**Kick-off: palm-size quadcopter**

Our customer is a hobby brand that sells radio-controlled models through model shops. It wants a self-levelling, palm-size quadcopter for pilots of 14 and over who already own a DSM2 transmitter. The shops repair what they sell and keep spares on the shelf, so returns and repairs count as much as the first flight. Plan for 30,000 craft a year.

What it has to do:

- Fit a 160 mm square, turning propellers included, and stand no more than 50 mm high.
- Weigh no more than 45 g ready to fly. It carries no payload.
- Lift at least twice its own weight at full throttle on a full battery.
- Hover for 9 minutes on a charge.
- Survive a flat fall from 1 m onto a hard floor and fly again.
- Fly indoors and in still air outdoors, and live in damp garages between flights.
- Answer a 2.4 GHz DSM2 transmitter at 30 m.
- Show the pilot which end is the nose, and show its status from below.
- Protect itself when a propeller is blocked: no burnt motor, no melted plug.

Service at the shop counter or the kitchen table:

- The battery comes out for charging without tools and without opening the craft.
- A damaged motor, or whatever carries it, is replaced without soldering.
- The electronics can be exchanged as one unit.

We have a moulding shop with its own toolroom, die cutting, pad printing, packing and assembly lines. Within a day's drive are suppliers for circuit boards, cable sets, turned parts, stampings, die castings, springs, rubber, composites, small motors, batteries and standard hardware.

Please come back with a layout, the making and assembly plan, and a plain verdict on each point above.

The designer's answer:

**What the brief comes down to**

I budget 38 g, or 0.37 N of weight, so each rotor carries 0.093 N in hover. Flight loads are tiny. The 1 m fall sizes the structure: it brings 0.37 J, which must go into a few millimetres of spring. Hover power decides the battery, and the battery is a quarter of the mass.

**1. Four rotors in an X, 122 mm across the diagonal**

The motors sit 61 mm from the centre, 86.3 mm from each neighbour. With 56 mm propellers the swept square is 86.3 + 56 = 142 mm. Flown as a plus, the craft would pitch with two motors 61 mm out. The X pitches with four at 43.1 mm, which gives 4 × 43.1 / (2 × 61) = 1.4 times the moment. Neighbouring discs stay 30 mm apart. Two propellers turn each way, so speeding up one diagonal yaws the craft. The front pair is orange and the rear pair black, which shows the nose.

**2. Propellers straight on 7 × 20 mm coreless motors**

- A 45 mm propeller would need about 56/45 = 1.24 times the hover power. That flattens the cell in just under 9 minutes, so I take 56 mm.
- The motor gives 0.78 mN m/A at 1.16 ohm. Hover takes 14,000 rpm and 0.75 A, or 0.6 mN m, against 1.0 mN m rated. A gear stage would add a shaft and bearings for torque I don't need.
- Full throttle takes 21,500 rpm and 1.8 A, or 1.4 mN m. That is above the rating, with 1.8² × 1.16 = 3.8 W of heat in each winding, so it is for bursts only. The board's 2.2 A limit doesn't end them, so the firmware needs a time limit, set from the winding's measured heat.
- The propeller's bore is 1.05 mm wide and 4.2 mm deep, with three crush ribs that the 1 mm shaft squeezes by 0.1 mm. The ribs keep a grip when damp nylon swells.

**3. One 350 mAh lithium cell, slung across the middle**

It holds 0.35 × 3.7 = 1.3 Wh. A 240 mAh cell would save some 3 g and bring hover down to 7 × (35/38)^1.5 = 6.2 W, but would be empty after 8.6 minutes. The cell lies in a cradle under the frame's deck, with its top 0.3 mm below the canopy's rim, so it slides out sideways with the canopy on. A spring tongue with a 2.5 mm barb holds one end. A foam pad at the other takes up cell lengths of 37.5 to 39 mm.

**4. Carbon booms in a moulded frame**

The feet can give 3.3 mm. Stopping 38 g in that distance takes 28 N on each foot on average. The middle of the craft, about 20 g, sends 15 N of this through each boom.

- *Arms moulded with the frame:* 15 N × 41.5 mm on a solid 3 mm nylon square is 138 MPa, against some 50 MPa for damp PA6. An arm that bears twice this force, the springs' peak, is 5.4 mm thick and weighs 1.5 g against 0.4 g, and one broken arm scraps the frame.
- *Pultruded carbon tube, 3 × 3 mm with a 2 mm bore:* 157 MPa, or 314 MPa at the peak, against 1,000 MPa or more along the fibres. The bore also carries the motor's leads.

In the frame, two end beams carry the bending between the front and rear booms. Each is 8.4 mm high and 3 mm thick, less near the top: 2 × 15 N × 43.1 mm over about 62 mm³ is 21 MPa. Springs peak at about twice their average force, which makes 42 MPa. Beams 1.8 mm thick would save 0.3 g, but with about 36 mm³ they would see 72 MPa, too much for damp PA6. This is my first drop-test item.

**5. A pod that is motor mount, bumper and landing leg**

Feet under the motors give a base about 86 mm square, and the motors' own weight doesn't bend the booms on landing. Skids under the battery would give a much narrower base. Each pod has a ribbed sleeve with four cooling vents a side, a lip that takes the thrust, and two legs that end in a horseshoe foot. The legs give until the cup under the motor touches the floor. A hook on the pod catches a nib on that cup, so the landing can't throw the motor down out of its sleeve.

**6. The arm is the spare part**

The motor's leads climb beside the can, run through the boom and end in a two-pin plug. The plug, 4.2 × 1.25 mm, can't pass the 2 mm bore. It does pass 4.6 × 1.7 mm grooves in the frame's socket. So boom, pod, motor and plug come and go as one piece, with no soldering. The booms are held only by crush ribs on their flanks, and the plain top and bottom of each socket bear the bending.

**7. A canopy that snaps on the booms**

Four forks inside the dome grip the booms, so it needs no screws. A thumb lip at the tail lets it go, at an estimated 7 N. The dome is 51 × 53.6 mm, and the blades pass at least 6 mm outside it.

**8. Current, leads and radio**

- Full throttle draws 4 × 1.8 = 7.2 A. The cell gives 8.75 A and the power plug bears 9 A.
- A stalled motor would take 3.2 A through a 3 A plug. The board therefore measures each motor, holds it to 2.2 A and cuts it after 0.2 s. At 2.7 A r.m.s. that puts 1.7 J into 0.4 g of copper, or 11 K.
- The battery leads loop outside the canopy, so the plug is always in reach. Pulling it is the only hard stop. That puts fingers next to turning blades, so the board has a watchdog circuit that stops all four motors if the firmware hangs.
- A comb on the frame squeezes the board's two 1.5 mm power leads into 1.25 mm slots and keeps the pull off the solder.
- The 31 mm antenna lies under the dome, about 12 mm above the carbon.
- The status lamp hangs 3.8 mm below the canopy's rim.

**Making**

- *Centre frame, pods, motor cups:* moulded PA6, which is tough enough for snaps and springs. The frame needs a slide for each boom socket. The pod needs one slide through its foot and one for the boom.
- *Propellers:* moulded PA6, one three-plate tool for each hand, gated in the hub so that both blades fill alike.
- *Canopy:* moulded ABS with a 1 mm wall, and slides through the boom slots to form the forks' catches.
- *Flight board:* four-layer FR4, 30 × 30 × 0.8 mm, on four 1.4 × 5 mm tapping screws.
- *Battery pad:* self-adhesive foam, die cut.
- *Bought:* booms cut to 45 mm, motors in both hands, cell, plugs, lamp and screws.

**Assembly**

1. Press the motor up into its pod. Bring the cup through the foot slightly inboard, so that its nib clears the horseshoe, and push until the hook snaps.
2. Thread the leads through the boom, push the boom into the pod and fit the plug.
3. Stick the pad on the frame. Feed each plug through its socket, push in the four arms on a flat jig and check both diagonals.
4. Screw down the board with its lamp through the eye, press the power leads into the comb and plug in the motors.
5. Check each motor's sense, then press on the propellers with the cup backed by a nest.
6. Snap on the canopy, slide in the battery, join the power plug and hover.

**Check against the brief**

- *160 mm square, 50 mm high:* met, 142 mm and 44 mm.
- *45 g:* not shown yet. The budget is 38 g, and the parts may add up to 40 g. The listed masses make 24.2 g; the rest must be weighed.
- *Twice the weight:* to be tested. By calculation, 4 × 0.22 N = 0.88 N is 2.4 times 38 g, or 2.2 times 40 g. Rotors that give a tenth less thrust would use up nearly all of that margin.
- *9 minutes:* to be tested. At 7 W it uses 81% of the cell, or 88% at 40 g. If the motor current falls to zero between pulses, the draw could reach 3 A and the flight only 7 minutes. The board must pulse fast enough to prevent this; the winding's inductance decides how fast.
- *1 m fall:* to be tested. By calculation the frame's end beams peak at 42 MPa, not far below the 50 MPa or so that damp PA6 bears. The legs are the other weak spot. If they took the whole peak, 28 N per leg × 9.4 mm on a root of 1.9 × 3.45 mm would be 70 MPa. Their section, the cup's share of the load and the frame's 0.8 mm socket walls must be worked out before release.
- *Indoors, still air and damp:* to be tested, in flight, on self-levelling and on the grip of propellers and booms, also after a change of arm. The board needs a lacquer against damp, which isn't in the model yet.
- *DSM2 at 30 m:* to be tested.
- *Nose and status visible:* met from below. From low in front, the battery hides the lamp. If the customer counts that view, the board needs a second one.
- *Blocked propeller:* to be tested. It rests on the firmware, and the watchdog catches only a hang. A transistor that fails closed would leave 3.2 A on a 3 A plug, so each motor needs a cut-off that works without firmware. All four motors at their limit draw 8.8 A, just over the cell's continuous rating.
- *Battery without tools, motor without solder, one board:* met. A cell swollen from 7.5 to 8 mm stands 0.2 mm above the canopy's rim and would catch on it, so the rim has a notch there, 0.5 mm deep. A worn motor costs the owner a whole arm.
- *30,000 a year:* open. It takes 120,000 pods and as many cups; the tools' cavities and cycle times aren't worked out.

The propellers have no guards, to save mass, but they can cut pilots over 14 too. Four nylon rings of 1 × 2 mm section would add 1.7 g before their spokes. At 40 + 1.7 = 41.7 g, hover takes 7 × (41.7/38)^1.5 = 8.0 W, and 9 minutes would use 93% of the cell. The 9 minutes still hold by that sum, so mass alone doesn't rule the rings out. The hazard stays open: the customer must choose rings or bare blades, and for bare ones the box and manual must warn pilots to keep fingers, hair and eyes clear.

**The pulse rate**

The model that follows leaves a second setting open: how fast the board pulses the motors. The winding's inductance has to be measured first. Until then this holds up the release, as the 9 minutes depend on it.

design.py (build123d, millimetres) builds the pieces and their assembly, and ends with product, the parts list, where each made piece names the folder of its shop programs. Its other words: bodies: what moves as one, the first standing still; joins: how the copies of a body hold; joints: a tree, each at 0 in the pose drawn; cables: drawn only; order: each copy with the way it comes from, and how far; show: about six seconds of the product at work; yearly: how many are made in a year; spec: the ratings, loads, sizes and flows of such a product; drives: what moves each axis; balances: it walks, flies, swims or balances. Part 1 of 2:

FILE: design.py
"""Palm-size X quadcopter: four coreless motors on carbon booms under a dome canopy. The nose is +y."""
import math

from build123d import *


# ---- Layout
ARM = 122 / 2                      # centre to motor axis
BOOM_Z = 23                        # boom axis above the floor
# rotor: bearing of its arm, sense from above (1 anticlockwise), bearing of its blades
ROTORS = {"front left": (135, -1, 42), "front right": (45, 1, -47), "rear right": (-45, -1, 42), "rear left": (-135, 1, -46)}
BEARINGS = [bearing for bearing, _, _ in ROTORS.values()]
WALL = 0.8
LEAD_IN = 0.3
DRAFT = 1

# ---- Push fits: a seat is a little wider than what it holds, and grips with V ribs
SEAT_PLAY, RIB_V, RIB_RAMP = 0.05, 0.3, 1
RIB_BITE, CAN_BITE = 0.05, 0.1     # booms part by hand; the vented sleeve round a can gives more
SHAFT_BITE = 0.1                   # a propeller still grips with the widest moulded bore, and when damp

# ---- Boom: stock pultruded carbon tube, 3 x 3 with a round bore, bought cut to length
BOOM, BOOM_LENGTH = 3, 45
BOOM_BORE = 2
BOOM_SHORT = 5.5                   # its outer end to the motor axis
BOOM_ROOT = ARM - BOOM_SHORT - BOOM_LENGTH
SOCKET, SOCKET_EDGE = 4.6, 0.4
SOCKET_BORE = BOOM + SEAT_PLAY
SOCKET_UNDER = BOOM_Z - SOCKET / 2
BOOM_RIB_PITCH = 2.2               # two ribs on each flank grip; the plain top and bottom bear the bending

# ---- Motor: 720 coreless, origin on the can's top face
MOTOR_D, MOTOR_LENGTH = 7, 20
SHAFT_D, SHAFT_OUT = 1, 5
MOTOR_TOP = 26.8
MOTOR_FOOT = MOTOR_TOP - MOTOR_LENGTH
MOTOR_SEAT = MOTOR_D + SEAT_PLAY
MOTOR_RIBS = (35, 150, -150, -35)  # bearings of the ribs, between the vents and the groove
CAN_WALL, CAN_TOP, CAN_LENGTH = 0.25, 0.4, 19
TUBE_D, TUBE_LENGTH = 2.4, 14.5
BUSH_D, BUSH_LENGTH = 1.8, 1.5
MAGNET_D, MAGNET_LENGTH = 5.2, 13.5
COIL_D, COIL_BORE, COIL_FROM, COIL_TO = 6.2, 5.5, 1.2, 15.8
COIL_DISC = 0.9
COMMUTATOR_D, COMMUTATOR_TO = 1.5, 18.4
CAP_SPIGOT, CAP_ROOM_D = 2.5, 4.8
BRUSH_T, BRUSH_W, BRUSH_AT = 0.15, 0.6, 17.6

# ---- Pod: origin on the floor under the motor axis, +x outboard
POD_MOUTH = 17.4                   # mouth of the socket to the motor axis
SLEEVE_FOOT, POD_TOP = 16.4, 27.4
SLEEVE_PLAN = [(6.7, 0), (5.8, 2.1), (3.5, 3.5), (0, 4.3), (-3, 3.6), (-BOOM_SHORT, 1.6)]     # half outline, from the bumper nose back
NOSE_CHIN, NOSE_SWEEP = 4.3, 7     # the nose sweeps back to this reach at the sleeve's foot, over this height
LIP_BORE = 5.6                     # the can stops under this lip, which takes the thrust
VENT_FROM, VENT_TO, VENT_H, VENT_PITCH, VENT_COUNT, VENT_Z = -2.6, 2.2, 1.4, 2.5, 4, 21.8
GROOVE_W, GROOVE_REACH = 1.5, 4.8  # way for the motor leads beside the can
PIP_AT, PIP_D, PIP_H = 13, 2.2, 0.3
BLEND_FROM, BLEND_TO = -7.5, (-3, 3.4)              # the socket's flanks sweep out into the sleeve
FOOT_X, FOOT_R, FOOT_H = 0.1, 5.4, 1.5              # horseshoe: centre, mean radius, height
LEG_W, LEG_EDGE = 1.9, 0.5         # the legs are springs: in a hard landing they give until the cup takes the load
# sections of a leg: x, y, z of the middle, depth, slope of the leg below the horizontal
LEG = [(-10.0, 1.25, 21.6, 3.6, 65), (-9.3, 1.6, 19.8, 3.45, 66), (-8.6, 2.0, 18.0, 3.3, 67), (-7.4, 2.8, 15.0, 3.0, 68), (-6.2, 3.6, 12.0, 2.7, 69),
       (-5.1, 4.3, 9.0, 2.4, 71), (-4.2, 4.9, 6.2, 2.2, 73), (-3.4, 5.3, 3.6, 2.1, 70), (-2.6, FOOT_R, 2.0, 1.9, 52),
       (-1.3, FOOT_R, 1.0, 1.6, 24), (FOOT_X, FOOT_R, FOOT_H / 2, FOOT_H, 0)]

# ---- Motor cup: origin on the ledge that the brush cap stands on
CUP_WALL, CUP_RISE, CUP_DEPTH = 0.7, 6.4, 3.3
CUP_R = MOTOR_SEAT / 2 + CUP_WALL
CUP_CHANNEL = 4.3                  # reach of the channel for the leads
CUP_LEDGE = 0.3
CUP_VENT_W, CUP_VENT_H, CUP_VENT_PITCH, CUP_VENT_Z = 5, 1.7, 2.8, 3
CUP_PIP_H = 0.2

# ---- Spring hook under the pod's nose: it snaps under a nib on the cup, so that no landing pushes the motor out of the sleeve
HOOK_W, HOOK_T, HOOK_ROOT, HOOK_Z = 3, 1.3, 20.5, 9.6
HOOK_BITE, HOOK_LAND, HOOK_PLAY, HOOK_RAKE, HOOK_LEAD = 0.5, 0.4, 0.1, 10, 30
HOOK_TIP = CUP_R + HOOK_PLAY
NIB_H = 2.6
NIB_ROOM = 0.4                     # over the hook, which so snaps in with the longest motor too

# ---- Propeller: origin on the axis at the height of the blades
PROP_D, PROP_Z = 56, 32
HUB_D, HUB_UP, HUB_DOWN = 4, 2, 2
SHANK_D, SHANK_DOWN = 3, 4.4
SHAFT_RIBS = (0, 120, 240)
DIMPLE_D, DIMPLE_DEPTH, GATE_D = 1.8, 0.2, 0.9
TIP_R, TIP_CLEAR, BLADE_EDGE = 1.2, 0.1, 0.35
# sections of a blade: radius, width in plan, blade angle, thickness, camber
BLADE = [(0.8, 2.9, 31, 1.1, 0.05), (3.5, 4.9, 29, 0.95, 0.1), (7, 6.3, 24, 0.8, 0.25), (11.5, 7.3, 19, 0.7, 0.35),
         (16.5, 7.8, 15, 0.7, 0.4), (22, 7.2, 12, 0.65, 0.35), (25.5, 6.3, 11, 0.6, 0.3), (PROP_D / 2 + 0.5, 5.2, 10, 0.6, 0.2)]

# ---- Canopy: origin in the middle of its rim
CANOPY_W, CANOPY_L = 51, 53.6
CANOPY_H, CANOPY_WALL = 24, 1
CANOPY_AFT = 1.1                   # it reaches further toward the tail
RIM_Z = BOOM_Z - 3
RIM_NOTCH = 0.5                    # in the left rim: a cell swollen to 8 mm slides out under it too
CROWN_SIDE, CROWN_TOP = 0.64, 0.6  # fullness of the dome's side and top
THUMB_LIP, THUMB_LIP_CLEAR = 0.7, 2.6
SLOT_PLAY, SLOT_MOUTH, SLOT_FLARE = 0.2, 5, 1.5
FORK_AT, FORK_T, FORK_W, FORK_SLIT = 21, 1, 5.6, 10                # spring fork over each boom
FORK_MOUTH, FORK_LEAD = 4.6, 35                     # finds a boom from 1 mm aside
BARB, BARB_Z, BARB_CATCH = 0.35, 1.1, 55            # about 7 N under the thumb lip lets go

# ---- Battery: 752035 pouch cell with its protection strip, across the craft; the bay takes 37.5 to 39 x 20.5 x 8
CELL_L, CELL_W, CELL_H = 38, 20, 7.5
CELL_TOP = RIM_Z - 0.3                              # it slides out under the rim
CELL_EDGE = 1.5
# foam pad on the end stop: it takes up the cell's length and keeps it against the latch, and nothing slides over it
PAD_L, PAD_W, PAD_T, PAD_CORNER, PAD_SQUEEZE = 7, 6, 4, 1, 1.1

# ---- Centre frame: origin on the floor
FRAME_SOCKET_DEPTH, FRAME_SOCKET_H = 9, 5.4
PLUG_WAY_W, PLUG_WAY_H = 4.6, 1.7                   # a motor plug passes lengthwise through its boom's socket
DECK_Z = BOOM_Z - FRAME_SOCKET_H / 2                # underside of deck and sockets
DECK_HALF, DECK_OPEN, DECK_CORNER = 11.2, 4.6, 1
# The booms' bending goes round the deck: through a beam at each end, and through the kerbs with the cradle's cheeks below them
BEAM_T, BEAM_H, KERB_T, KERB_H, CHEEK_HALF = 3, 8.4, 1.6, 6.4, 13
CELL_PLAY, BAY_FLARE, BAY_LEAD_IN = 0.5, 0.6, 0.5
BAY_HALF = CELL_W / 2 + CELL_PLAY
DECK_SIDE = BAY_HALF + KERB_T
CRADLE_HALF, CRADLE_T = 4.1, 1.2                    # half width and thickness of the cradle's floor
CRADLE_FLOOR = CELL_TOP - CELL_H
CRADLE_SPREAD = (DECK_OPEN - CRADLE_HALF) / (DECK_Z - CRADLE_FLOOR)
TAIL_W, TAIL_T, STOP_W, STOP_H = 12, 1.6, 8, 7.5
STOP_X = CELL_L / 2 + PAD_T - PAD_SQUEEZE
LATCH_W, LATCH_BARB, LATCH_LAND = 7, 2.5, 0.9       # the barb stands 1 mm above the cell's rounded edge
LATCH_END = -CELL_L / 2 - LATCH_LAND - LATCH_BARB / math.tan(math.radians(30))
# comb that squeezes the board's power leads by a sixth, and closes over them with barbs
COMB_X, COMB_W, COMB_T, COMB_TOP, COMB_SLOT, COMB_BARB = 16.3, 6.4, 2.4, 27.2, 1.25, 0.15
POST_D, POST_PILOT, POST_DEPTH = 3.2, 1.1, 4.7

# ---- Flight board: origin in the middle of its underside
BOARD, BOARD_T, BOARD_CORNER, BOARD_Z = 30, 0.8, 3, 30
SCREW_PITCH, SCREW_HOLE = 24, 1.6
SCREW_D, SCREW_LENGTH, SCREW_HEAD_D, SCREW_HEAD_H = 1.4, 5, 2.7, 1.15      # pan-head tapping screw
POWER_PAD_X, POWER_PAD_PITCH, POWER_HOLE = 12, 2.6, 1.3
ANTENNA_AT, ANTENNA_HOLE = (-13.2, -7.4), 0.5
# Molex Pico-EZmate 78171-0002 header and 78172-0002 plug, mated from above; origin as its land pattern, leads toward +y; outer shapes only
HEADER_X, HEADER_Y = 7, 12.2
HEADER_W, HEADER_H, HEADER_BACK, HEADER_FRONT, HEADER_FLOOR, HEADER_PITCH = 4.2, 1.4, 2, 2.5, 0.3, 1.2
PLUG_W, PLUG_H, PLUG_L, PLUG_EAR, PLUG_EAR_Y = 3.2, 1.25, 3.8, 1, 0.6
PLUG_GRIP = 0.03

# ---- Status lamp: flangeless 3 mm LED that hangs under the board's rear edge, through an eye on the frame and below the canopy's rim
LAMP_D, LAMP_L, LAMP_Y, LAMP_Z = 3, 5.3, -13.8, 21.5
LAMP_PITCH, LAMP_LEG, LAMP_HOLE, LAMP_TAIL = 2.54, 0.45, 0.8, 0.5
EYE_BORE, EYE_H = 3.2, 1.2

# ---- Power plugs, 2.0 mm pitch with 1 mm round contacts; origin in the mouth, +x toward the board's leads; outer shapes only
POWER_AT, POWER_BEARING = (10, 20.9, 17), -42
POWER_PITCH = 2
CELL_PLUG_W, CELL_PLUG_H, CELL_PLUG_OUT, CELL_PLUG_IN = 5.4, 3, 5.8, 4
POWER_SOCKET_W, POWER_SOCKET_H, POWER_SOCKET_L, POWER_COLLAR = 7.8, 4.4, 10, 4.5

# ---- Leads
MOTOR_LEAD_D, MOTOR_LEAD_BEND = 0.6, 2
MOTOR_LEAD_Z = DECK_Z + KERB_H + 0.9      # where they cross the kerb
POWER_LEAD_D, POWER_LEAD_BEND = 1.5, 4.6
POWER_LEAD_Z = BOARD_Z - POWER_LEAD_BEND
COMB_THROAT = POWER_LEAD_Z + POWER_LEAD_D / 2 + COMB_BARB
CELL_LEAD_AFT, CELL_LEAD_Z = 3, 16.8      # where they leave the cell, above the latch
# the board's pair runs so far straight out of the socket, climbs past the end stop by a corner, and turns in to the comb at this x
BOARD_LEAD_OUT, RED_RISE, BLACK_RISE = 2.4, ((20.8, 6.7, 21), 22.6), ((21.8, 4.2, 25.7), 20)
ANTENNA_D = 0.6

BASE = (Align.CENTER, Align.CENTER, Align.MIN)
HANGING = (Align.CENTER, Align.CENTER, Align.MAX)


def polar(radius, bearing, z=0):
    return Vector(radius * math.cos(math.radians(bearing)), radius * math.sin(math.radians(bearing)), z)


def crush_rib(bite):
    """The section of a rib, its tip toward -x; the origin lies on the face of what it grips."""
    with BuildSketch() as rib:
        Polygon((-bite, 0), (RIB_V - bite, -RIB_V), (RIB_V - bite, RIB_V), align=None)
    return rib.sketch


def round_seat(diameter, depth, bearings, bite):
    """The ribbed seat of a can or shaft, from its mouth at the origin along +z, with a lead-in that ramps the ribs."""
    rib = crush_rib(bite)
    with BuildPart() as seat:
        with BuildSketch():
            Circle((diameter + SEAT_PLAY) / 2)
            with Locations([Rot(0, 0, bearing) * Pos(diameter / 2, 0) for bearing in bearings]):
                add(rib, mode=Mode.SUBTRACT)
        extrude(amount=depth)
        Cone(diameter / 2 + LEAD_IN, diameter / 2 - 2 * bite, RIB_RAMP, align=BASE)
    return seat.part


def boom_seat(depth):
    """The square seat of a boom, likewise, y up, ribbed on its flanks, with a way for the leads beyond its floor."""
    rib = crush_rib(RIB_BITE)
    with BuildPart() as seat:
        with BuildSketch():
            Rectangle(SOCKET_BORE, SOCKET_BORE)
            with PolarLocations(BOOM / 2, 2), GridLocations(0, BOOM_RIB_PITCH, 1, 2):
                add(rib, mode=Mode.SUBTRACT)
        extrude(amount=depth)
        for height, size in ((0, BOOM + 2 * LEAD_IN), (RIB_RAMP, BOOM - 4 * RIB_BITE)):
            with BuildSketch(Plane.XY.offset(height)):
                Rectangle(size, size)
        loft()
        Cylinder(BOOM_BORE / 2, depth + 3 * WALL, align=BASE)
    return seat.part


def make_boom():
    with BuildPart() as boom:
        with BuildSketch(Plane.YZ):
            RectangleRounded(BOOM, BOOM, 0.2)
            Circle(BOOM_BORE / 2, mode=Mode.SUBTRACT)
        extrude(amount=BOOM_LENGTH)
    return boom.part


# ---------------------------------------------------------------- pod and cup
def leg_plane(x, y, z, slope):
    """Square to a leg as seen from the side: its x points away from the pod's middle, its y up and outboard."""
    return Plane((x, y, z), x_dir=(0, 1, 0), z_dir=(math.cos(math.radians(slope)), 0, -math.sin(math.radians(slope))))


def leg_section(x, y, z, depth, slope):
    # three corners are round; the upper inner one stays sharp for the core to shut off on
    with BuildSketch(leg_plane(x, y, z, slope)) as section:
        Rectangle(LEG_W, depth)
        fillet([v for v in section.vertices() if v.X > 0 or v.Y < 0], LEG_EDGE)
    return section.sketch


def pod_bore():
    """The motor's seat from below, with its lead-in, the lip that stops the can and the groove for the leads."""
    seat = round_seat(MOTOR_D, MOTOR_TOP - SLEEVE_FOOT, MOTOR_RIBS, CAN_BITE)
    with BuildPart() as bore:
        with Locations((0, 0, SLEEVE_FOOT)):
            add(seat)
            Cylinder(LIP_BORE / 2, POD_TOP - SLEEVE_FOOT, align=BASE)
            Box(GROOVE_REACH, GROOVE_W, BOOM_Z - SLEEVE_FOOT, align=(Align.MAX, Align.CENTER, Align.MIN))
    return bore.part


def catch(x, height):
    """A point of the raked face by which nib and hook hold each other; the face has this height over the hook's tip."""
    return x, height - (x - HOOK_TIP) * math.tan(math.radians(HOOK_RAKE))


def pod_hook():
    """The hook as seen from the side, with a lead-in for the cup's nib."""
    inner, land = HOOK_TIP + HOOK_BITE + HOOK_PLAY, HOOK_Z - HOOK_LAND
    end = land - (inner - HOOK_TIP) / math.tan(math.radians(HOOK_LEAD))
    with BuildSketch(Plane.XZ) as side:
        Polygon((NOSE_CHIN, HOOK_ROOT), (NOSE_CHIN, SLEEVE_FOOT), (inner, SLEEVE_FOOT), catch(inner, HOOK_Z), (HOOK_TIP, HOOK_Z), (HOOK_TIP, land),
                (inner, end), (inner + HOOK_T, end), (inner + HOOK_T, HOOK_ROOT), align=None)
        fillet(side.vertices().sort_by_distance((inner, SLEEVE_FOOT))[0], inner - NOSE_CHIN)
        fillet(side.vertices().group_by(Axis.Y)[0].sort_by(Axis.X)[-1], HOOK_T - HOOK_LAND)
    return side.sketch


def pod_seat():
    return Plane.YZ.offset(-POD_MOUTH).location * Pos(0, BOOM_Z) * boom_seat(POD_MOUTH - BOOM_SHORT)


def pod_socket():
    """The outside of the boom's socket, whose flanks sweep out into the sleeve."""
    with BuildPart() as socket:
        with BuildSketch(Plane.XY.offset(SOCKET_UNDER)):
            with BuildLine():
                flank = Polyline((-POD_MOUTH, 0), (-POD_MOUTH, SOCKET / 2), (BLEND_FROM, SOCKET / 2))
                blend = TangentArc(flank @ 1, BLEND_TO, tangent=(1, 0))
                Line(blend @ 1, (BLEND_TO[0], 0))
                mirror(about=Plane.XZ)
            make_face()
        extrude(amount=SOCKET)
        fillet([e for e in socket.edges().filter_by(Plane.XY) if abs(e.center().Y) >= SOCKET / 2 - 0.01], SOCKET_EDGE)
    return socket.part


def make_pod():
    sections = [leg_section(*row) for row in LEG]
    bore, seat, socket, hook = pod_bore(), pod_seat(), pod_socket(), pod_hook()
    with BuildPart() as pod:
        # sleeve with its bumper nose
        with BuildSketch(Plane.XY.offset(SLEEVE_FOOT)):
            with BuildLine():
                side = Spline(SLEEVE_PLAN, tangents=((0, 1), (-1, -1)))
                Line(side @ 1, (-BOOM_SHORT, 0))
                mirror(about=Plane.XZ)
            make_face()
        extrude(amount=POD_TOP - SLEEVE_FOOT)
        with BuildSketch(Plane.XZ):
            with BuildLine():
                reach, brow = SLEEVE_PLAN[0][0] + 0.1, SLEEVE_FOOT + NOSE_SWEEP
                TangentArc((reach, brow), (NOSE_CHIN, SLEEVE_FOOT), tangent=(0, -1))
                nape = (-BOOM_SHORT - 0.1, BOOM_Z + SOCKET / 2 - 0.2)
                TangentArc((-MOTOR_D / 2 + 0.1, POD_TOP), nape, tangent=(-1, -0.1))
                Polyline((NOSE_CHIN, SLEEVE_FOOT), (nape[0], SLEEVE_FOOT), nape)
                Polyline((-MOTOR_D / 2 + 0.1, POD_TOP), (reach, POD_TOP), (reach, brow))
            make_face()
        extrude(amount=MOTOR_D, both=True, mode=Mode.INTERSECT)
        # boom socket, with the round pip under it, and the hook
        add(socket)
        with Locations((-PIP_AT, 0, SOCKET_UNDER)):
            Cone(PIP_D / 2 - PIP_H, PIP_D / 2, PIP_H, align=HANGING)
        extrude(hook, amount=HOOK_W / 2, both=True)
        # two legs and the horseshoe foot that joins them
        leg = loft(sections)
        mirror(leg, about=Plane.XZ)
        revolve(sections[-1].faces(), Axis((FOOT_X, 0, 0), (0, 0, -1)), 180)
        # cooling vents between the ribs
        with BuildSketch(Plane.XZ):
            with Locations(((VENT_FROM + VENT_TO) / 2, VENT_Z)), GridLocations(0, VENT_PITCH, 1, VENT_COUNT):
                RectangleRounded(VENT_TO - VENT_FROM, VENT_H, 0.5)
        extrude(amount=MOTOR_D, both=True, mode=Mode.SUBTRACT)
        add([bore, seat], mode=Mode.SUBTRACT)
    return pod.part


def cup_keel(reach, depth, width):
    """The channel for the leads: up the inboard side, and round under the brush cap."""
    with BuildPart() as keel:
        with BuildSketch(Plane.XZ) as side:
            with Locations((0, CUP_RISE)):
                Rectangle(reach, CUP_RISE + depth, align=(Align.MAX, Align.MAX))
            fillet(side.vertices().group_by(Axis.X)[0].sort_by(Axis.Y)[0], depth)
        extrude(amount=width / 2, both=True)
    return keel.part


def cup_room():
    floor = CUP_DEPTH - CUP_WALL
    seat, groove = round_seat(MOTOR_D, CUP_RISE, MOTOR_RIBS, CAN_BITE), cup_keel(CUP_CHANNEL, floor - 0.1, GROOVE_W)
    with BuildPart() as room:
        with BuildSketch(Plane.XZ) as half:
            Rectangle(MOTOR_D / 2 - CUP_LEDGE, floor, align=(Align.MIN, Align.MAX))
            fillet(half.vertices().group_by(Axis.Y)[0].sort_by(Axis.X)[-1], floor - CUP_LEDGE)
        revolve(axis=Axis.Z)
        with Locations(Location((0, 0, CUP_RISE), (180, 0, 0))):
            add(seat)
        add(groove)
    return room.part


def make_motor_cup():
    keel, room = cup_keel(CUP_CHANNEL + CUP_WALL, CUP_DEPTH - 0.1, GROOVE_W + 2 * CUP_WALL), cup_room()
    with BuildPart() as cup:
        with BuildSketch(Plane.XZ) as half:
            with Locations((0, CUP_RISE)):
                Rectangle(CUP_R, CUP_RISE + CUP_DEPTH, align=(Align.MIN, Align.MAX))
            fillet(half.vertices().group_by(Axis.Y)[0].sort_by(Axis.X)[-1], CUP_DEPTH - CUP_LEDGE)
        revolve(axis=Axis.Z)
        add(keel)
        with Locations((0, 0, -CUP_DEPTH)):
            Cone(PIP_D / 2 - CUP_PIP_H, PIP_D / 2, CUP_PIP_H, align=HANGING)
        # nib for the pod's hook
        with BuildSketch(Plane.XZ):
            root, reach, under = MOTOR_SEAT / 2, HOOK_TIP + HOOK_BITE, HOOK_Z + NIB_ROOM - MOTOR_FOOT
            Polygon(catch(root, under), catch(reach, under), (reach, under + HOOK_LAND), (root, under + NIB_H), align=None)
        extrude(amount=HOOK_W / 2, both=True)
        with BuildSketch(Plane.XZ):
            with Locations((0, CUP_VENT_Z)), GridLocations(0, CUP_VENT_PITCH, 1, 2):
                RectangleRounded(CUP_VENT_W, CUP_VENT_H, 0.4)
        extrude(amount=MOTOR_D, both=True, mode=Mode.SUBTRACT)
        add(room, mode=Mode.SUBTRACT)
    return cup.part


# ---------------------------------------------------------------- propellers
def blade_rise(width, angle):
    return width / 2 * math.tan(math.radians(angle))


def blade_section(radius, width, angle, thickness, camber, sense):
    """A cambered section with a small land at each edge; the leading edge is the higher one."""
    y, rise, land = sense * width / 2, blade_rise(width, angle), BLADE_EDGE / 2
    with BuildSketch(Plane.YZ.offset(radius)) as section:
        with BuildLine():
            back = ThreePointArc((y, rise + land), (0, camber + thickness / 2), (-y, -rise + land))
            face = ThreePointArc((y, rise - land), (0, camber - thickness / 2), (-y, -rise - land))
            Line(back @ 0, face @ 0)
            Line(back @ 1, face @ 1)
        make_face()
    return section.sketch


def make_propeller(sense):
    sections = [blade_section(*row, sense) for row in BLADE]
    seat = round_seat(SHAFT_D, MOTOR_TOP + SHAFT_OUT - PROP_Z + SHANK_DOWN, SHAFT_RIBS, SHAFT_BITE)
    with BuildPart() as blade:
        loft(sections)
        # blunt tip with rounded corners
        with BuildSketch() as plan:
            (inner, inner_width, *_), (outer, outer_width, *_) = BLADE[-2:]
            narrowing = (inner_width - outer_width) / (outer - inner) / 2
            root, end = [(x, outer_width / 2 + (outer - x) * narrowing + TIP_CLEAR) for x in (0, outer)]
            Polygon((root[0], -root[1]), (end[0], -end[1]), end, root, align=None)
            Circle(PROP_D / 2, mode=Mode.INTERSECT)
            fillet([v for v in plan.vertices() if v.X > inner and abs(v.Y) > TIP_R], TIP_R)
        extrude(amount=2 * HUB_UP, both=True, mode=Mode.INTERSECT)
    with BuildPart() as propeller:
        with BuildSketch(Plane.XZ) as hub:
            Polygon((0, HUB_UP), (0, -SHANK_DOWN), (SHANK_D / 2 - 0.1, -SHANK_DOWN), (SHANK_D / 2, -HUB_DOWN - 0.5), (HUB_D / 2, -HUB_DOWN), (HUB_D / 2, HUB_UP), align=None)
            fillet(hub.vertices().group_by(Axis.Y)[-1].sort_by(Axis.X)[-1], 0.4)
        revolve(axis=Axis.Z)
        with PolarLocations(0, 2):
            add(blade.part)
        # dimple round the gate
        with BuildSketch(Plane.XY.offset(HUB_UP)):
            Circle(DIMPLE_D / 2)
            Circle(GATE_D / 2, mode=Mode.SUBTRACT)
        extrude(amount=-DIMPLE_DEPTH, mode=Mode.SUBTRACT)
        # blind ribbed bore: the shaft's end is its stop
        with Locations((0, 0, -SHANK_DOWN)):
            add(seat, mode=Mode.SUBTRACT)
    return propeller.part


def make_propeller_cw():
    return make_propeller(-1)


def make_propeller_ccw():
    return make_propeller(1)


# ---------------------------------------------------------------- canopy
def dome(inset=0):
    """The canopy's oval dome, solid; with inset, the room inside a wall of that thickness."""
    r, h = CANOPY_W / 2 - inset, CANOPY_H - inset
    lean = CROWN_SIDE * h * math.tan(math.radians(DRAFT))
    with BuildPart() as body:
        with BuildSketch(Plane.XZ):
            with BuildLine():
                Bezier((r, 0), (r - lean, CROWN_SIDE * h), (CROWN_TOP * r, h), (0, h))
                Polyline((0, h), (0, 0), (r, 0))
            make_face()
        revolve(axis=Axis.Z)
        scale(by=(1, (CANOPY_L / 2 - inset) / r, 1), about=(0, 0, 0))
    return body.part


def across_boom(bearing):
    """The middle plane of a fork: x across its boom, y up from the rim, z outboard."""
    return Plane(Vector(0, CANOPY_AFT, 0) + polar(FORK_AT, bearing), x_dir=polar(1, bearing + 90), z_dir=polar(1, bearing))


def symmetric(edge):
    return edge + [(-x, y) for x, y in reversed(edge)]


def canopy_slot(bearing):
    """The way for one boom through the skirt."""
    half, top = BOOM / 2 + SLOT_PLAY, BOOM_Z + BOOM / 2 + SLOT_PLAY - RIM_Z
    with BuildPart() as slot:
        with BuildSketch(across_boom(bearing).offset(FORK_T)):
            Polygon(*symmetric([(SLOT_MOUTH / 2, 0), (half, SLOT_FLARE), (half, top)]), align=None)
        extrude(amount=CANOPY_W)
    return slot.part


def fork_pocket(bearing):
    """The boom's place in its fork: two shoulders rest on it, and two barbs catch below it."""
    half, top, under = SOCKET_BORE / 2, BOOM_Z + BOOM / 2 - RIM_Z, BOOM_Z - BOOM / 2 - RIM_Z + 0.1
    with BuildPart() as pocket:
        with BuildSketch(across_boom(bearing).offset(-FORK_T)):
            Polygon(*symmetric([(half - 2 * BARB, under - 2 * BARB / math.tan(math.radians(BARB_CATCH))), (half, under), (half, top)]), align=None)
        extrude(amount=CANOPY_W)
    return pocket.part


def canopy_fork(bearing):
    """Two spring fingers that hang from the dome, with a flared mouth."""
    plane, pocket, throat = across_boom(bearing), fork_pocket(bearing), BOOM / 2 - BARB
    crotch = throat - FORK_SLIT * math.tan(math.radians(DRAFT / 2))
    mouth = BARB_Z - (FORK_MOUTH / 2 - throat) / math.tan(math.radians(FORK_LEAD))
    with BuildPart() as fork:
        with BuildSketch(Plane(plane.origin, x_dir=plane.x_dir).offset(mouth)):
            Rectangle(FORK_W, FORK_T)
        extrude(amount=CANOPY_H, taper=-DRAFT / 2)
        with BuildSketch(plane) as slit:
            Polygon(*symmetric([(FORK_MOUTH / 2, mouth), (throat, BARB_Z), (crotch, FORK_SLIT)]), align=None)
            fillet(slit.vertices().group_by(Axis.Y)[-1], crotch - 0.1)
        extrude(amount=FORK_T, both=True, mode=Mode.SUBTRACT)
        add(pocket, mode=Mode.SUBTRACT)
    return fork.part


def make_canopy():
    outside, inside, slots = dome(), dome(CANOPY_WALL), [canopy_slot(bearing) for bearing in BEARINGS]
    forks = [canopy_fork(bearing) for bearing in BEARINGS]
    with BuildPart() as hollow:
        add(inside)
        add(forks, mode=Mode.SUBTRACT)
    with BuildPart() as tips:
        add(forks)
        split(bisect_by=Plane.XY, keep=Keep.BOTTOM)
    with BuildPart() as canopy:
        add(outside)
        # thumb lip between the rear booms
        with BuildSketch():
            Ellipse(CANOPY_W / 2 + THUMB_LIP, CANOPY_L / 2 + THUMB_LIP)
            with Locations((0, CANOPY_AFT - THUMB_LIP_CLEAR * math.sqrt(2))):
                Rectangle(CANOPY_L, CANOPY_L, rotation=-135, align=(Align.MIN, Align.MIN), mode=Mode.INTERSECT)
        extrude(amount=CANOPY_WALL)
        add([hollow.part, *slots], mode=Mode.SUBTRACT)
        # notch over the battery's way out
        with Locations((0, CANOPY_AFT, 0)):
            Box(CANOPY_W, 2 * (BAY_HALF + CELL_PLAY), 2 * RIM_NOTCH, align=(Align.MAX, Align.CENTER, Align.CENTER), mode=Mode.SUBTRACT)
        add(tips.part)
    return canopy.part


# ---------------------------------------------------------------- centre frame
def frame_seat(bearing):
    """A boom's seat, with a groove in each flank through which the motor's plug is fed ahead of the boom."""
    seat = boom_seat(FRAME_SOCKET_DEPTH)
    with BuildPart() as grooved:
        add(seat)
        Box(PLUG_WAY_W, PLUG_WAY_H, FRAME_SOCKET_DEPTH + 2 * WALL, align=BASE)
        with BuildSketch():
            Rectangle(PLUG_WAY_W + 2 * LEAD_IN, PLUG_WAY_H + 2 * LEAD_IN)
        extrude(amount=LEAD_IN, taper=45)
    mouth = polar(BOOM_ROOT + FRAME_SOCKET_DEPTH, bearing, BOOM_Z)
    return Plane(mouth, x_dir=polar(1, bearing - 90), z_dir=polar(-1, bearing)).location * grooved.part


def frame_socket():
    """The outside of a socket along +x: full width round the grooves, and narrower above them."""
    half, shoulder = PLUG_WAY_W / 2 + WALL, BOOM_Z + PLUG_WAY_H / 2 + WALL
    lean = (shoulder - DECK_Z) * math.tan(math.radians(DRAFT / 2))
    with BuildPart() as socket:
        with BuildSketch(Plane.XY.offset(DECK_Z)):
            with Locations((BOOM_ROOT - WALL, 0)):
                Rectangle(FRAME_SOCKET_DEPTH + WALL, 2 * (half + lean), align=(Align.MIN, Align.CENTER))
        extrude(amount=FRAME_SOCKET_H, taper=DRAFT / 2)
        chamfer(socket.edges().group_by(Axis.Z)[-1].sort_by(SortBy.LENGTH)[-2:], DECK_Z + FRAME_SOCKET_H - shoulder)
    return socket.part


def cradle_room():
    """What lies above the cradle's floor, up through the opening in the deck."""
    lean = (DECK_Z - CRADLE_FLOOR) * math.tan(math.radians(DRAFT / 2))
    with BuildPart() as room:
        with BuildSketch(Plane.XY.offset(CRADLE_FLOOR)):
            Rectangle(2 * CRADLE_HALF, 2 * (BAY_HALF - lean))
        with BuildSketch(Plane.XY.offset(DECK_Z)) as opening:
            Rectangle(2 * DECK_OPEN, 2 * BAY_HALF)
        loft()
        fillet(room.edges().filter_by(Axis.X).group_by(Axis.Z)[0], CRADLE_T / 2)
        extrude(opening.sketch, amount=WALL)
    return room.part


def cradle_mouth():
    """The room between the cheeks beyond the floor, toward +x; it flares to lead the cell in."""
    with BuildPart() as mouth:
        for z in (CRADLE_FLOOR - CRADLE_T, DECK_Z):
            near, half = DECK_OPEN - CRADLE_SPREAD * (DECK_Z - z), BAY_HALF + (DECK_Z - z) * math.tan(math.radians(DRAFT))
            flare = BAY_FLARE * (CHEEK_HALF - near) / (CHEEK_HALF - DECK_OPEN)
            with BuildSketch(Plane.XY.offset(z)):
                Polygon((near, -half), (CHEEK_HALF, -half - flare), (CHEEK_HALF, half + flare), (near, half), align=None)
        loft()
    return mouth.part


def latch_window():
    """The opening in the deck over the latch's tongue."""
    with BuildSketch() as window:
        Rectangle(DECK_HALF - BEAM_T, LATCH_W + WALL, align=(Align.MAX, Align.CENTER))
    return window.sketch


def comb_slots():
    """The comb's two slots, with a barb each side over the lead; they go down through the tail, so that the core can form the barbs."""
    half = COMB_SLOT / 2
    with BuildPart() as slots:
        with BuildSketch(Plane.YZ.offset(COMB_X)):
            with GridLocations(POWER_PAD_PITCH, 0, 2, 1):
                Polygon(*symmetric([(half + SEAT_PLAY, DECK_Z), (half, COMB_THROAT - 2 * COMB_BARB), (half - COMB_BARB, COMB_THROAT), (half + COMB_BARB, COMB_TOP)]), align=None)
        extrude(amount=COMB_T / 2, both=True)
    return slots.part


def lamp_eye():
    """The eye on the rear kerb that steadies the lamp."""
    with BuildPart() as eye:
        with BuildSketch(Plane.XY.offset(DECK_Z)):
            with Locations((0, LAMP_Y)):
                Circle(EYE_BORE / 2 + WALL)
                Rectangle(EYE_BORE + 2 * WALL, -LAMP_Y - DECK_SIDE + WALL, align=(Align.CENTER, Align.MIN))
                Circle(EYE_BORE / 2, mode=Mode.SUBTRACT)
        extrude(amount=EYE_H)
        with Locations((0, LAMP_Y, DECK_Z + EYE_H)):
            Cone(EYE_BORE / 2, EYE_BORE / 2 + LEAD_IN, LEAD_IN, align=HANGING, mode=Mode.SUBTRACT)
    return eye.part


def make_frame():
    room, mouth, window, socket, slots, eye = cradle_room(), cradle_mouth(), latch_window(), frame_socket(), comb_slots(), lamp_eye()
    seats = [frame_seat(bearing) for bearing in BEARINGS]
    with BuildPart() as cradle:
        # two cheeks and the floor between them
        with BuildSketch(Plane.XY.offset(CRADLE_FLOOR - CRADLE_T)):
            Rectangle(2 * (CRADLE_HALF - CRADLE_SPREAD * CRADLE_T), 2 * (BAY_HALF + CRADLE_T))
        with BuildSketch(Plane.XY.offset(DECK_Z)):
            Rectangle(2 * CHEEK_HALF, 2 * DECK_SIDE)
        loft()
        fillet(cradle.edges().filter_by(Axis.X).group_by(Axis.Z)[0], CRADLE_T)
        with PolarLocations(0, 2):
            add(mouth, mode=Mode.SUBTRACT)
        # the floor runs on as a spring tongue, whose square barb rises behind the cell; a thumb presses it down
        with BuildSketch(Plane.XZ) as side:
            under, face, crest = CRADLE_FLOOR - CRADLE_T, -CELL_L / 2, CRADLE_FLOOR + LATCH_BARB
            Polygon((0, under), (0, CRADLE_FLOOR), (face, CRADLE_FLOOR), (face, crest), (face - LATCH_LAND, crest), (LATCH_END, CRADLE_FLOOR), (LATCH_END, under), align=None)
            fillet(side.vertices().group_by(Axis.Y)[-1], LEAD_IN)
            fillet(side.vertices().sort_by_distance((face, CRADLE_FLOOR))[0], CRADLE_T / 2)
        extrude(amount=LATCH_W / 2, both=True)
        fillet([cradle.edges().sort_by_distance((-CRADLE_HALF, y, CRADLE_FLOOR - CRADLE_T / 2))[0] for y in (LATCH_W / 2, -LATCH_W / 2)], LEAD_IN)
    with BuildPart() as frame:
        # deck with its beams and kerbs
        with BuildSketch(Plane.XY.offset(DECK_Z)):
            Rectangle(2 * DECK_HALF, 2 * DECK_SIDE)
        extrude(amount=BEAM_H, taper=DRAFT / 2)
        with BuildSketch(Plane.XY.offset(DECK_Z + WALL)):
            RectangleRounded(2 * (DECK_HALF - BEAM_T), 2 * BAY_HALF, DECK_CORNER)
        extrude(amount=BEAM_H, taper=-DRAFT / 2, mode=Mode.SUBTRACT)
        with BuildSketch(Plane.XZ) as dip:
            with Locations((0, DECK_Z + KERB_H)):
                Rectangle(2 * (DECK_HALF - BEAM_T) + WALL, BEAM_H, align=(Align.CENTER, Align.MIN))
            fillet(dip.vertices().group_by(Axis.Y)[0], DECK_CORNER)
        extrude(amount=2 * DECK_SIDE, both=True, mode=Mode.SUBTRACT)
        add(cradle.part)
        add(room, mode=Mode.SUBTRACT)
        with BuildSketch(Plane.XY.offset(DECK_Z)):
            add(window)
        extrude(amount=WALL, mode=Mode.SUBTRACT)
        with BuildSketch(Plane.XZ):
            Polygon((-DECK_HALF, DECK_Z), (BAY_LEAD_IN - DECK_HALF, DECK_Z), (-DECK_HALF, DECK_Z + BAY_LEAD_IN), align=None)
        extrude(amount=BAY_HALF - CELL_EDGE, both=True, mode=Mode.SUBTRACT)
        # tail with the cell's end stop
        with BuildSketch(Plane.XY.offset(DECK_Z)):
            edge = [(DECK_HALF - WALL, -TAIL_W / 2), (CELL_L / 2, -STOP_W / 2), (STOP_X + TAIL_T, -STOP_W / 2)]
            Polygon(*edge, *[(x, -y) for x, y in reversed(edge)], align=None)
        extrude(amount=TAIL_T)
        with BuildSketch(Plane.XY.offset(DECK_Z)):
            with Locations((STOP_X + TAIL_T / 2, 0)):
                Rectangle(TAIL_T, STOP_W)
        extrude(amount=-STOP_H, taper=DRAFT / 2)
        fillet(frame.edges().filter_by(Axis.Y).sort_by_distance((STOP_X, 0, DECK_Z))[0], TAIL_T / 2)
        # comb on the tail, which takes the pull on the board's power leads
        with BuildSketch(Plane.YZ.offset(COMB_X)):
            with Locations((0, DECK_Z + TAIL_T)):
                Rectangle(COMB_W, COMB_TOP - DECK_Z - TAIL_T, align=(Align.CENTER, Align.MIN))
        extrude(amount=COMB_T / 2, both=True)
        add(slots, mode=Mode.SUBTRACT)
        add(eye)
        # four boom sockets, each with a post for the board
        with PolarLocations(0, 4, start_angle=45):
            add(socket)
        with Locations((0, 0, DECK_Z + FRAME_SOCKET_H)), GridLocations(SCREW_PITCH, SCREW_PITCH, 2, 2):
            post = BOARD_Z - DECK_Z - FRAME_SOCKET_H
            Cone(POST_D / 2 + post * math.tan(math.radians(DRAFT)), POST_D / 2, post, align=BASE)
        with Locations((0, 0, BOARD_Z)), GridLocations(SCREW_PITCH, SCREW_PITCH, 2, 2):
            Cylinder(POST_PILOT / 2, POST_DEPTH, align=HANGING, mode=Mode.SUBTRACT)
            Cone(POST_PILOT / 2, POST_PILOT / 2 + LEAD_IN, LEAD_IN, align=HANGING, mode=Mode.SUBTRACT)
        add(seats, mode=Mode.SUBTRACT)
    return frame.part


def make_battery_pad():
    with BuildPart() as pad:
        with BuildSketch():
            RectangleRounded(PAD_W, PAD_L, PAD_CORNER)
        extrude(amount=PAD_T)
    return pad.part


# ---------------------------------------------------------------- flight board
def header_place(bearing):
    """Where the header of that arm's motor stands on the board, its leads toward the nearer of the front and rear edges."""
    way = polar(1, bearing)
    return Location((math.copysign(HEADER_X, way.X), math.copysign(HEADER_Y, way.Y), 0), (0, 0, 0 if way.Y > 0 else 180))


def make_flight_board():
    with BuildPart() as board:
        with BuildSketch():
            RectangleRounded(BOARD, BOARD, BOARD_CORNER)
            with GridLocations(SCREW_PITCH, SCREW_PITCH, 2, 2):
                Circle(SCREW_HOLE / 2, mode=Mode.SUBTRACT)
            with Locations((0, LAMP_Y)), GridLocations(LAMP_PITCH, 0, 2, 1):
                Circle(LAMP_HOLE / 2, mode=Mode.SUBTRACT)
            with Locations((POWER_PAD_X, 0)), GridLocations(0, POWER_PAD_PITCH, 1, 2):
                Circle(POWER_HOLE / 2, mode=Mode.SUBTRACT)
            with Locations(ANTENNA_AT):
                Circle(ANTENNA_HOLE / 2, mode=Mode.SUBTRACT)
        extrude(amount=BOARD_T)
    return board.part


# ---------------------------------------------------------------- bought parts
def make_motor_can():
    """Drawn steel can with the central tube that carries magnet and bushes."""
    with BuildPart() as can:
        Cylinder(MOTOR_D / 2, CAN_LENGTH, align=HANGING)
        fillet(can.edges().group_by(Axis.Z)[-1], 0.2)
        with Locations((0, 0, -CAN_TOP)):
            Cylinder(MOTOR_D / 2 - CAN_WALL, CAN_LENGTH, align=HANGING, mode=Mode.SUBTRACT)
        Cylinder(TUBE_D / 2, TUBE_LENGTH, align=HANGING)
        Cylinder(BUSH_D / 2, TUBE_LENGTH, align=HANGING, mode=Mode.SUBTRACT)
    return can.part


def make_motor_magnet():
    with BuildPart() as magnet:
        with Locations((0, 0, -CAN_TOP)):
            Cylinder(MAGNET_D / 2, MAGNET_LENGTH, align=HANGING)
            Cylinder(TUBE_D / 2, MAGNET_LENGTH, align=HANGING, mode=Mode.SUBTRACT)
    return magnet.part


def make_motor_bush():
    with BuildPart() as bush:
        Cylinder(BUSH_D / 2, BUSH_LENGTH, align=HANGING)
        Cylinder(SHAFT_D / 2 + 0.015, BUSH_LENGTH, align=HANGING, mode=Mode.SUBTRACT)
    return bush.part


def make_motor_end_cap():
    """Its floor takes the shaft's end thrust."""
    with BuildPart() as cap:
        with Locations((0, 0, -CAN_LENGTH)):
            Cylinder(MOTOR_D / 2 - 0.1, MOTOR_LENGTH - CAN_LENGTH, align=HANGING)
            Cylinder(MOTOR_D / 2 - CAN_WALL, CAP_SPIGOT, align=BASE)
            Cylinder(CAP_ROOM_D / 2, CAP_SPIGOT, align=BASE, mode=Mode.SUBTRACT)
    return cap.part


def make_motor_brush(sense):
    """A leaf from the wall of the end cap, lying on the commutator, which runs from its root toward its tip."""
    with BuildPart() as brush:
        with BuildSketch(Plane.XY.offset(-BRUSH_AT)):
            with Locations((sense * (CAP_ROOM_D - COMMUTATOR_D) / 2, COMMUTATOR_D / 2)):
                Rectangle(CAP_ROOM_D, BRUSH_T, align=(Align.CENTER, Align.MIN))
            Circle(CAP_ROOM_D / 2, mode=Mode.INTERSECT)
        extrude(amount=BRUSH_W / 2, both=True)
    return brush.part


def make_motor_shaft():
    with BuildPart() as shaft:
        with Locations((0, 0, SHAFT_OUT)):
            Cylinder(SHAFT_D / 2, SHAFT_OUT + CAN_LENGTH - 0.05, align=HANGING)
        chamfer(shaft.edges().filter_by(GeomType.CIRCLE), 0.1)
    return shaft.part


def make_motor_winding():
    """Self-supporting copper cup on its disc, with the commutator below."""
    with BuildPart() as winding:
        with BuildSketch(Plane.XZ):
            Polygon((SHAFT_D / 2, -COMMUTATOR_TO), (COMMUTATOR_D / 2, -COMMUTATOR_TO), (COMMUTATOR_D / 2, -COIL_TO), (COIL_D / 2, -COIL_TO), (COIL_D / 2, -COIL_FROM),
                    (COIL_BORE / 2, -COIL_FROM), (COIL_BORE / 2, COIL_DISC - COIL_TO), (SHAFT_D / 2, COIL_DISC - COIL_TO), align=None)
        revolve(axis=Axis.Z)
    return winding.part


def make_board_screw():
    with BuildPart() as screw:
        Cylinder(SCREW_HEAD_D / 2, SCREW_HEAD_H, align=BASE)
        fillet(screw.edges().group_by(Axis.Z)[-1], 0.5)
        with BuildSketch(Plane.XZ):
            Polygon((0, 0), (0, -SCREW_LENGTH), (0.15, -SCREW_LENGTH), (SCREW_D / 2, 0.8 * SCREW_D - SCREW_LENGTH), (SCREW_D / 2, 0), align=None)
        revolve(axis=Axis.Z)
        with Locations((0, 0, SCREW_HEAD_H)), PolarLocations(0, 2, angular_range=180):
            Box(SCREW_D, 0.35, 0.6, align=HANGING, mode=Mode.SUBTRACT)
    return screw.part


def plug_plan(grip=0):
    """A motor plug from above; two ears key it in the header."""
    with BuildSketch(Plane.XY.offset(HEADER_FLOOR)) as plan:
        with Locations((0, HEADER_FRONT - PLUG_L / 2)):
            Rectangle(PLUG_W + grip, PLUG_L + grip)
        with Locations((0, PLUG_EAR_Y)):
            Rectangle(HEADER_W, PLUG_EAR + grip)
    return plan.sketch


def make_motor_header():
    pocket = plug_plan()
    with BuildPart() as header:
        with Locations((0, -HEADER_BACK, 0)):
            Box(HEADER_W, HEADER_BACK + HEADER_FRONT, HEADER_H, align=(Align.CENTER, Align.MIN, Align.MIN))
        extrude(pocket, amount=HEADER_H, mode=Mode.SUBTRACT)
    return header.part


def make_motor_plug():
    plan = plug_plan(PLUG_GRIP)
    with BuildPart() as plug:
        extrude(plan, amount=PLUG_H)
    return plug.part


def make_status_lamp():
    """Origin on the base of its body, which points down."""
    with BuildPart() as lamp:
        Cylinder(LAMP_D / 2, LAMP_L - LAMP_D / 2, align=HANGING)
        with Locations((0, 0, LAMP_D / 2 - LAMP_L)):
            Sphere(LAMP_D / 2, arc_size2=0, align=HANGING)
        with GridLocations(LAMP_PITCH, 0, 2, 1):
            Box(LAMP_LEG, LAMP_LEG, BOARD_Z + BOARD_T + LAMP_TAIL - LAMP_Z, align=BASE)
    return lamp.part


def cell_plug_section(grip=0):
    """Two bevelled corners key the power plug."""
    with BuildSketch(Plane.YZ) as section:
        Rectangle(CELL_PLUG_W + grip, CELL_PLUG_H + grip)
        chamfer(section.vertices().group_by(Axis.Y)[0], 0.7)
    return section.sketch


def make_battery_plug():
    section = cell_plug_section(PLUG_GRIP)
    with BuildPart() as plug:
        extrude(section, amount=CELL_PLUG_IN)
        extrude(section, amount=-CELL_PLUG_OUT)
    return plug.part


def make_power_socket():
    section = cell_plug_section()
    with BuildPart() as socket:
        Box(POWER_COLLAR, POWER_SOCKET_W, POWER_SOCKET_H, align=(Align.MIN, Align.CENTER, Align.CENTER))
        Box(POWER_SOCKET_L, CELL_PLUG_W, CELL_PLUG_H, align=(Align.MIN, Align.CENTER, Align.CENTER))
        extrude(section, amount=CELL_PLUG_IN, mode=Mode.SUBTRACT)
    return socket.part


def make_battery():
    with BuildPart() as cell:
        Box(CELL_L, CELL_W, CELL_H)
        fillet(cell.edges(), CELL_EDGE)
    return cell.part


# ---------------------------------------------------------------- places
POD_PLACES = [Rot(0, 0, bearing) * Pos(ARM, 0, 0) for bearing in BEARINGS]
MOTOR_PLACES = [place * Pos(0, 0, MOTOR_TOP) for place in POD_PLACES]
CW_PLACES, CCW_PLACES = [[place for place, (_, sense, _) in zip(MOTOR_PLACES, ROTORS.values()) if sense == hand] for hand in (-1, 1)]
BUSH_DEPTHS, BRUSH_TURNS = (0, TUBE_LENGTH - BUSH_LENGTH), (0, 180)
PROP_PLACES = [Location(polar(ARM, bearing, PROP_Z), (0, 0, blades)) for bearing, _, blades in ROTORS.values()]
HEADER_PLACES = [Pos(0, 0, BOARD_Z + BOARD_T) * header_place(bearing) for bearing in BEARINGS]
SCREW_PLACES = [Pos(polar(SCREW_PITCH / math.sqrt(2), bearing, BOARD_Z + BOARD_T)) for bearing in BEARINGS]
POWER_PLACE = Location(POWER_AT, (0, 0, POWER_BEARING))
CELL_Z = CELL_TOP - CELL_H / 2
PAD_PLACE = Location((STOP_X, 0, DECK_Z), (0, -90 - DRAFT / 2, 0)) * Pos(CELL_Z - DECK_Z, 0, 0)


# ---------------------------------------------------------------- leads
def at(place, x, y, z):
    return (place * Pos(x, y, z)).position


def stations(pairs):
    return [["airframe", [round(v, 3) for v in point], [round(v, 4) for v in way.normalized()]] for point, way in pairs]


def bent(corners, radius):
    """A lead that runs straight from corner to corner and rounds each with the radius."""
    corners = [Vector(c) for c in corners]
    pairs = [(corners[0], corners[1] - corners[0])]
    for before, corner, after in zip(corners, corners[1:], corners[2:]):
        a, b = (corner - before).normalized(), (after - corner).normalized()
        half = math.radians(a.get_angle(b)) / 2
        reach = radius * math.tan(half)
        pairs += [(corner - a * reach, a), (corner + (b - a).normalized() * radius * (1 / math.cos(half) - 1), a + b), (corner + b * reach, b)]
    pairs.append((corners[-1], corners[-1] - corners[-2]))
    return stations(pair for k, pair in enumerate(pairs) if k == 0 or (pair[0] - pairs[k - 1][0]).length > 0.2)


def draped(points, start, end):
    """A lead that hangs freely through the points."""
    points = [Vector(p) for p in points]
    ways = [(b - a).normalized() + (c - b).normalized() for a, b, c in zip(points, points[1:], points[2:])]
    return stations(zip(points, [Vector(start), *ways, Vector(end)]))

def motor_lead(k, side):
    """From the brush cap round inside the cup, up beside the can, through the boom, under the board and round its edge into the plug."""
    pod, header, bend = POD_PLACES[k], HEADER_PLACES[k], MOTOR_LEAD_BEND
    y, climb = side * (MOTOR_LEAD_D / 2 + 0.03), -(MOTOR_D + MOTOR_LEAD_D) / 2 - 0.1
    turn, level = BOOM_ROOT - WALL - bend - 1 - ARM, MOTOR_LEAD_Z
    veer = HEADER_X * math.sqrt(2) - ARM - y * math.tan(math.pi / 8) * math.copysign(1, math.sin(math.radians(2 * BEARINGS[k])))
    pin, loop, below, above = -side * HEADER_PITCH / 2, HEADER_FRONT + bend + 1, level - BOARD_Z - BOARD_T, HEADER_FLOOR + PLUG_H / 2
    return bent([at(pod, climb + 2 * bend, y, MOTOR_FOOT), at(pod, climb + 2 * bend, y, MOTOR_FOOT - bend), at(pod, climb, y, MOTOR_FOOT - bend),
                 at(pod, climb, y, BOOM_Z), at(pod, turn, y, BOOM_Z), at(pod, turn, y, level), at(pod, veer, y, level),
                 at(header, pin, loop, below), at(header, pin, loop, above), at(header, pin, HEADER_FRONT, above)], bend)


def board_lead(side, corner, x):
    """From the power socket round the cell's corner, up inside the canopy, through the comb and into the board from below."""
    start, way = at(POWER_PLACE, POWER_SOCKET_L, side * POWER_PITCH / 2, 0), polar(1, POWER_BEARING)
    y, level = -side * POWER_PAD_PITCH / 2, POWER_LEAD_Z
    return bent([start, start + way * BOARD_LEAD_OUT, corner, (x, y, level), (POWER_PAD_X, y, level), (POWER_PAD_X, y, BOARD_Z)], POWER_LEAD_BEND)


def battery_lead(side, loop):
    """Out of the cell's left end, one lead above the other, round to the front and along its loop into the plug."""
    z, bend = CELL_LEAD_Z - side * POWER_PITCH / 2, POWER_LEAD_BEND + 0.2
    out = bent([(-CELL_L / 2, -CELL_LEAD_AFT, z), (-CELL_L / 2 - bend, -CELL_LEAD_AFT, z), (-CELL_L / 2 - bend, bend - CELL_LEAD_AFT, z)], bend)
    return out[:-1] + draped([out[-1][1], *loop, at(POWER_PLACE, -CELL_PLUG_OUT, side * POWER_PITCH / 2, 0)], (0, 1, 0), polar(1, POWER_BEARING))


# the battery's leads pass under the front left boom and loop round outside the canopy
RED_LOOP = [(-22, 9.5, 17.6), (-19.5, 16.3, 18), (-16.9, 21.8, 18), (-12.6, 25, 18), (-6.6, 27.8, 18), (-1.6, 28.6, 17.8), (2.4, 26.8, 17.3)]
BLACK_LOOP = [(-20.9, 11.3, 15.3), (-16.7, 19.6, 16), (-12.7, 23.4, 16.2), (-8, 27, 16.2), (-1.8, 29.9, 16.3), (2.8, 28.6, 16.7)]
# quarter-wave antenna, 31 mm, rising a little from the board and then lying level inside the dome clear of the carbon
ANTENNA_TOP = 37 - ANTENNA_D / 2
ANTENNA = [(*ANTENNA_AT, BOARD_Z + BOARD_T), (*ANTENNA_AT, ANTENNA_TOP), (ANTENNA_AT[0], 6, ANTENNA_TOP), (-2, 13.5, ANTENNA_TOP)]

# The brushes have a lay, so the motor is bought in both hands; the anticlockwise one has a white lead for the red
HANDS = {-1: "", 1: " CCW"}
MOTORS = {sense: f"coreless brushed DC motor 720 {hand}, 7 x 20 mm, 3.7 V 5 W, 45000 rpm" for sense, hand in ((-1, "CW"), (1, "CCW"))}
PLUS_LEADS = {-1: "#ee2a1e plastic", 1: "white plastic"}
# part of a motor: material, finish, grams
MOTOR_PARTS = {"can": ("steel", "nickel", 1.0), "magnet": ("neodymium", "blackened steel", 1.3), "bush": ("sintered bronze", "bronze", 0.02),
               "end cap": ("PBT-GF30", "black plastic", 0.1), "brush": ("phosphor bronze", "brass", 0.003), "shaft": ("stainless steel 420", "steel", 0.15),
               "winding": ("copper", "copper", 0.4)}
PROPELLERS = ["Orange propeller CW-1", "Orange propeller CCW-1", "Black propeller CW-1", "Black propeller CCW-1"]
ARMS = list(enumerate(ROTORS, 1))
SENSES = [sense for _, sense, _ in ROTORS.values()]


def motor(n, part, each=1, back=0):
    """The name of a part of arm n's motor; of bushes and brushes there are two each."""
    sense = SENSES[n - 1]
    return f"Motor {part}{HANDS[sense]}-{each * SENSES[:n].count(sense) - back}"


def motor_parts(n):
    return [motor(n, part) for part in ("can", "magnet", "end cap", "shaft", "winding")] + [motor(n, part, 2, back) for part in ("bush", "brush") for back in (1, 0)]


def arm_steps(n):
    """An arm is built on the bench, where its leads are drawn through the boom and get their plug; so it is also the spare part.
    The plug goes ahead of the boom through the frame's socket."""
    outboard = polar(1, BEARINGS[n - 1])
    # the cup comes up through the foot a little inboard, so that its nib clears the horseshoe
    cup_way = [[0, 0, -CUP_RISE - 0.3], list(-outboard * (HOOK_BITE + 2 * HOOK_PLAY)), [0, 0, -10]]
    return [{"group": f"arm {n}", "steps": [{"put": [f"Pod-{n}"]},
                                            {"put": motor_parts(n), "from": [0, 0, -1], "travel": 35},
                                            {"put": [f"Motor cup-{n}"], "path": cup_way},
                                            {"put": [f"Boom-{n}"], "from": list(-outboard), "travel": 15}]},
            {"put": [f"@arm {n}"], "from": list(outboard), "travel": 15}]


def flight(seconds, *turns):
    return {"move": {name: 360 * count * ROTORS[name][1] for name, count in zip(ROTORS, turns)}, "seconds": seconds, "steady": True}


product = {
    "name": "Palm-size quadcopter",
    "yearly": 30000,
    "pieces": {
        "Centre frame": {"folder": "centre_frame", "material": "PA6", "finish": "black plastic"},
        "Canopy": {"folder": "canopy", "material": "ABS", "finish": "#1c1c1e plastic"},
        "Pod": {"folder": "pod", "material": "PA6", "finish": "frosted clear white plastic"},
        "Motor cup": {"folder": "motor_cup", "material": "PA6", "finish": "frosted clear white plastic"},
        "Orange propeller CW": {"folder": "propeller_cw", "material": "PA6", "finish": "#ff8a1e plastic"},
        "Orange propeller CCW": {"folder": "propeller_ccw", "material": "PA6", "finish": "#ff8a1e plastic"},
        "Black propeller CW": {"folder": "propeller_cw", "material": "PA6", "finish": "#202022 plastic"},
        "Black propeller CCW": {"folder": "propeller_ccw", "material": "PA6", "finish": "#202022 plastic"},
        "Flight board": {"folder": "flight_board", "material": "FR4", "finish": "green"},
        "Battery pad": {"folder": "battery_pad", "material": "foam", "finish": "black foam"},
        "Boom": {"bought": "pultruded carbon fibre square tube 3 x 3 x 45, bore 2", "material": "carbon fibre", "finish": "#35342f plastic", "grams": 0.4},
        **{f"Motor {part}{hand}": {"bought": MOTORS[sense], "material": material, "finish": finish, "grams": grams}
           for sense, hand in HANDS.items() for part, (material, finish, grams) in MOTOR_PARTS.items()},
        "Board screw": {"bought": "TAPPING 1.4x5"},
        "Motor header": {"bought": "Molex Pico-EZmate 78171-0002 header, 2 pins, 1.2 mm, 3 A", "material": "PA6", "finish": "black plastic", "grams": 0.04},
        "Motor plug": {"bought": "Molex Pico-EZmate 78172-0002 plug, 2 pins, 1.2 mm, 3 A", "material": "PA6", "finish": "white plastic", "grams": 0.03},
        "Status lamp": {"bought": "LED lamp, red, diffused, flangeless 3 mm, 2 V 20 mA", "finish": "red plastic", "grams": 0.1},
        "Battery": {"bought": "lithium polymer battery 752035, 1 cell, 3.7 V 350 mAh 25C (50C in bursts), with protection circuit", "finish": "aluminium", "grams": 9.8},
        "Battery plug": {"bought": "BT2.0 battery plug, 2 pins, 9 A (15 A in bursts)", "material": "PA6", "finish": "white plastic", "grams": 0.2},
        "Power socket": {"bought": "BT2.0 cable socket, 2 pins, 9 A (15 A in bursts)", "material": "PA6", "finish": "white plastic", "grams": 0.25},
    },
    "bodies": {"airframe": [], **{f"{name} rotor": [motor(n, "shaft"), motor(n, "winding"), PROPELLERS[n - 1]] for n, name in ARMS}},
    "joins": [
        ["Battery pad-1", "Centre frame-1", "glue"],                # the foam is self-adhesive
        ["Battery-1", "Centre frame-1", "snap"],
        ["Status lamp-1", "Flight board-1", "solder"],
        ["Battery plug-1", "Power socket-1", "press"],              # a friction lock, parted by hand for each charge
        *[join for n, _ in ARMS for join in (
            [f"Boom-{n}", "Centre frame-1", "press"],
            [f"Pod-{n}", f"Boom-{n}", "press"],
            [motor(n, "can"), f"Pod-{n}", "press"],
            [f"Motor cup-{n}", motor(n, "can"), "press"],
            [f"Motor cup-{n}", f"Pod-{n}", "snap"],
            [PROPELLERS[n - 1], motor(n, "shaft"), "press"],
            [f"Motor header-{n}", "Flight board-1", "solder"],
            [f"Motor plug-{n}", f"Motor header-{n}", "press"],      # a friction lock
            ["Canopy-1", f"Boom-{n}", "snap"])],
    ],
    "joints": [{"name": name, "type": "hinge", "on": "airframe", "moves": f"{name} rotor", "at": list(polar(ARM, ROTORS[name][0], MOTOR_TOP)), "axis": [0, 0, 1]} for name in ROTORS],
    # 0.78 mN m/A, 1.16 ohm, 45,000 rpm unloaded; peak is the bare motor stalled on 3.7 V, 3.2 A.
    # With its propeller: 14,000 rpm and 0.75 A in hover, up to 21,500 rpm and 1.8 A at full throttle on a full cell.
    "drives": [{"joint": name, "by": [motor(n, "can"), motor(n, "shaft")], "rated": 0.001, "peak": 0.0025, "speed": 270000, "brake": False} for n, name in ARMS],
    "balances": True,
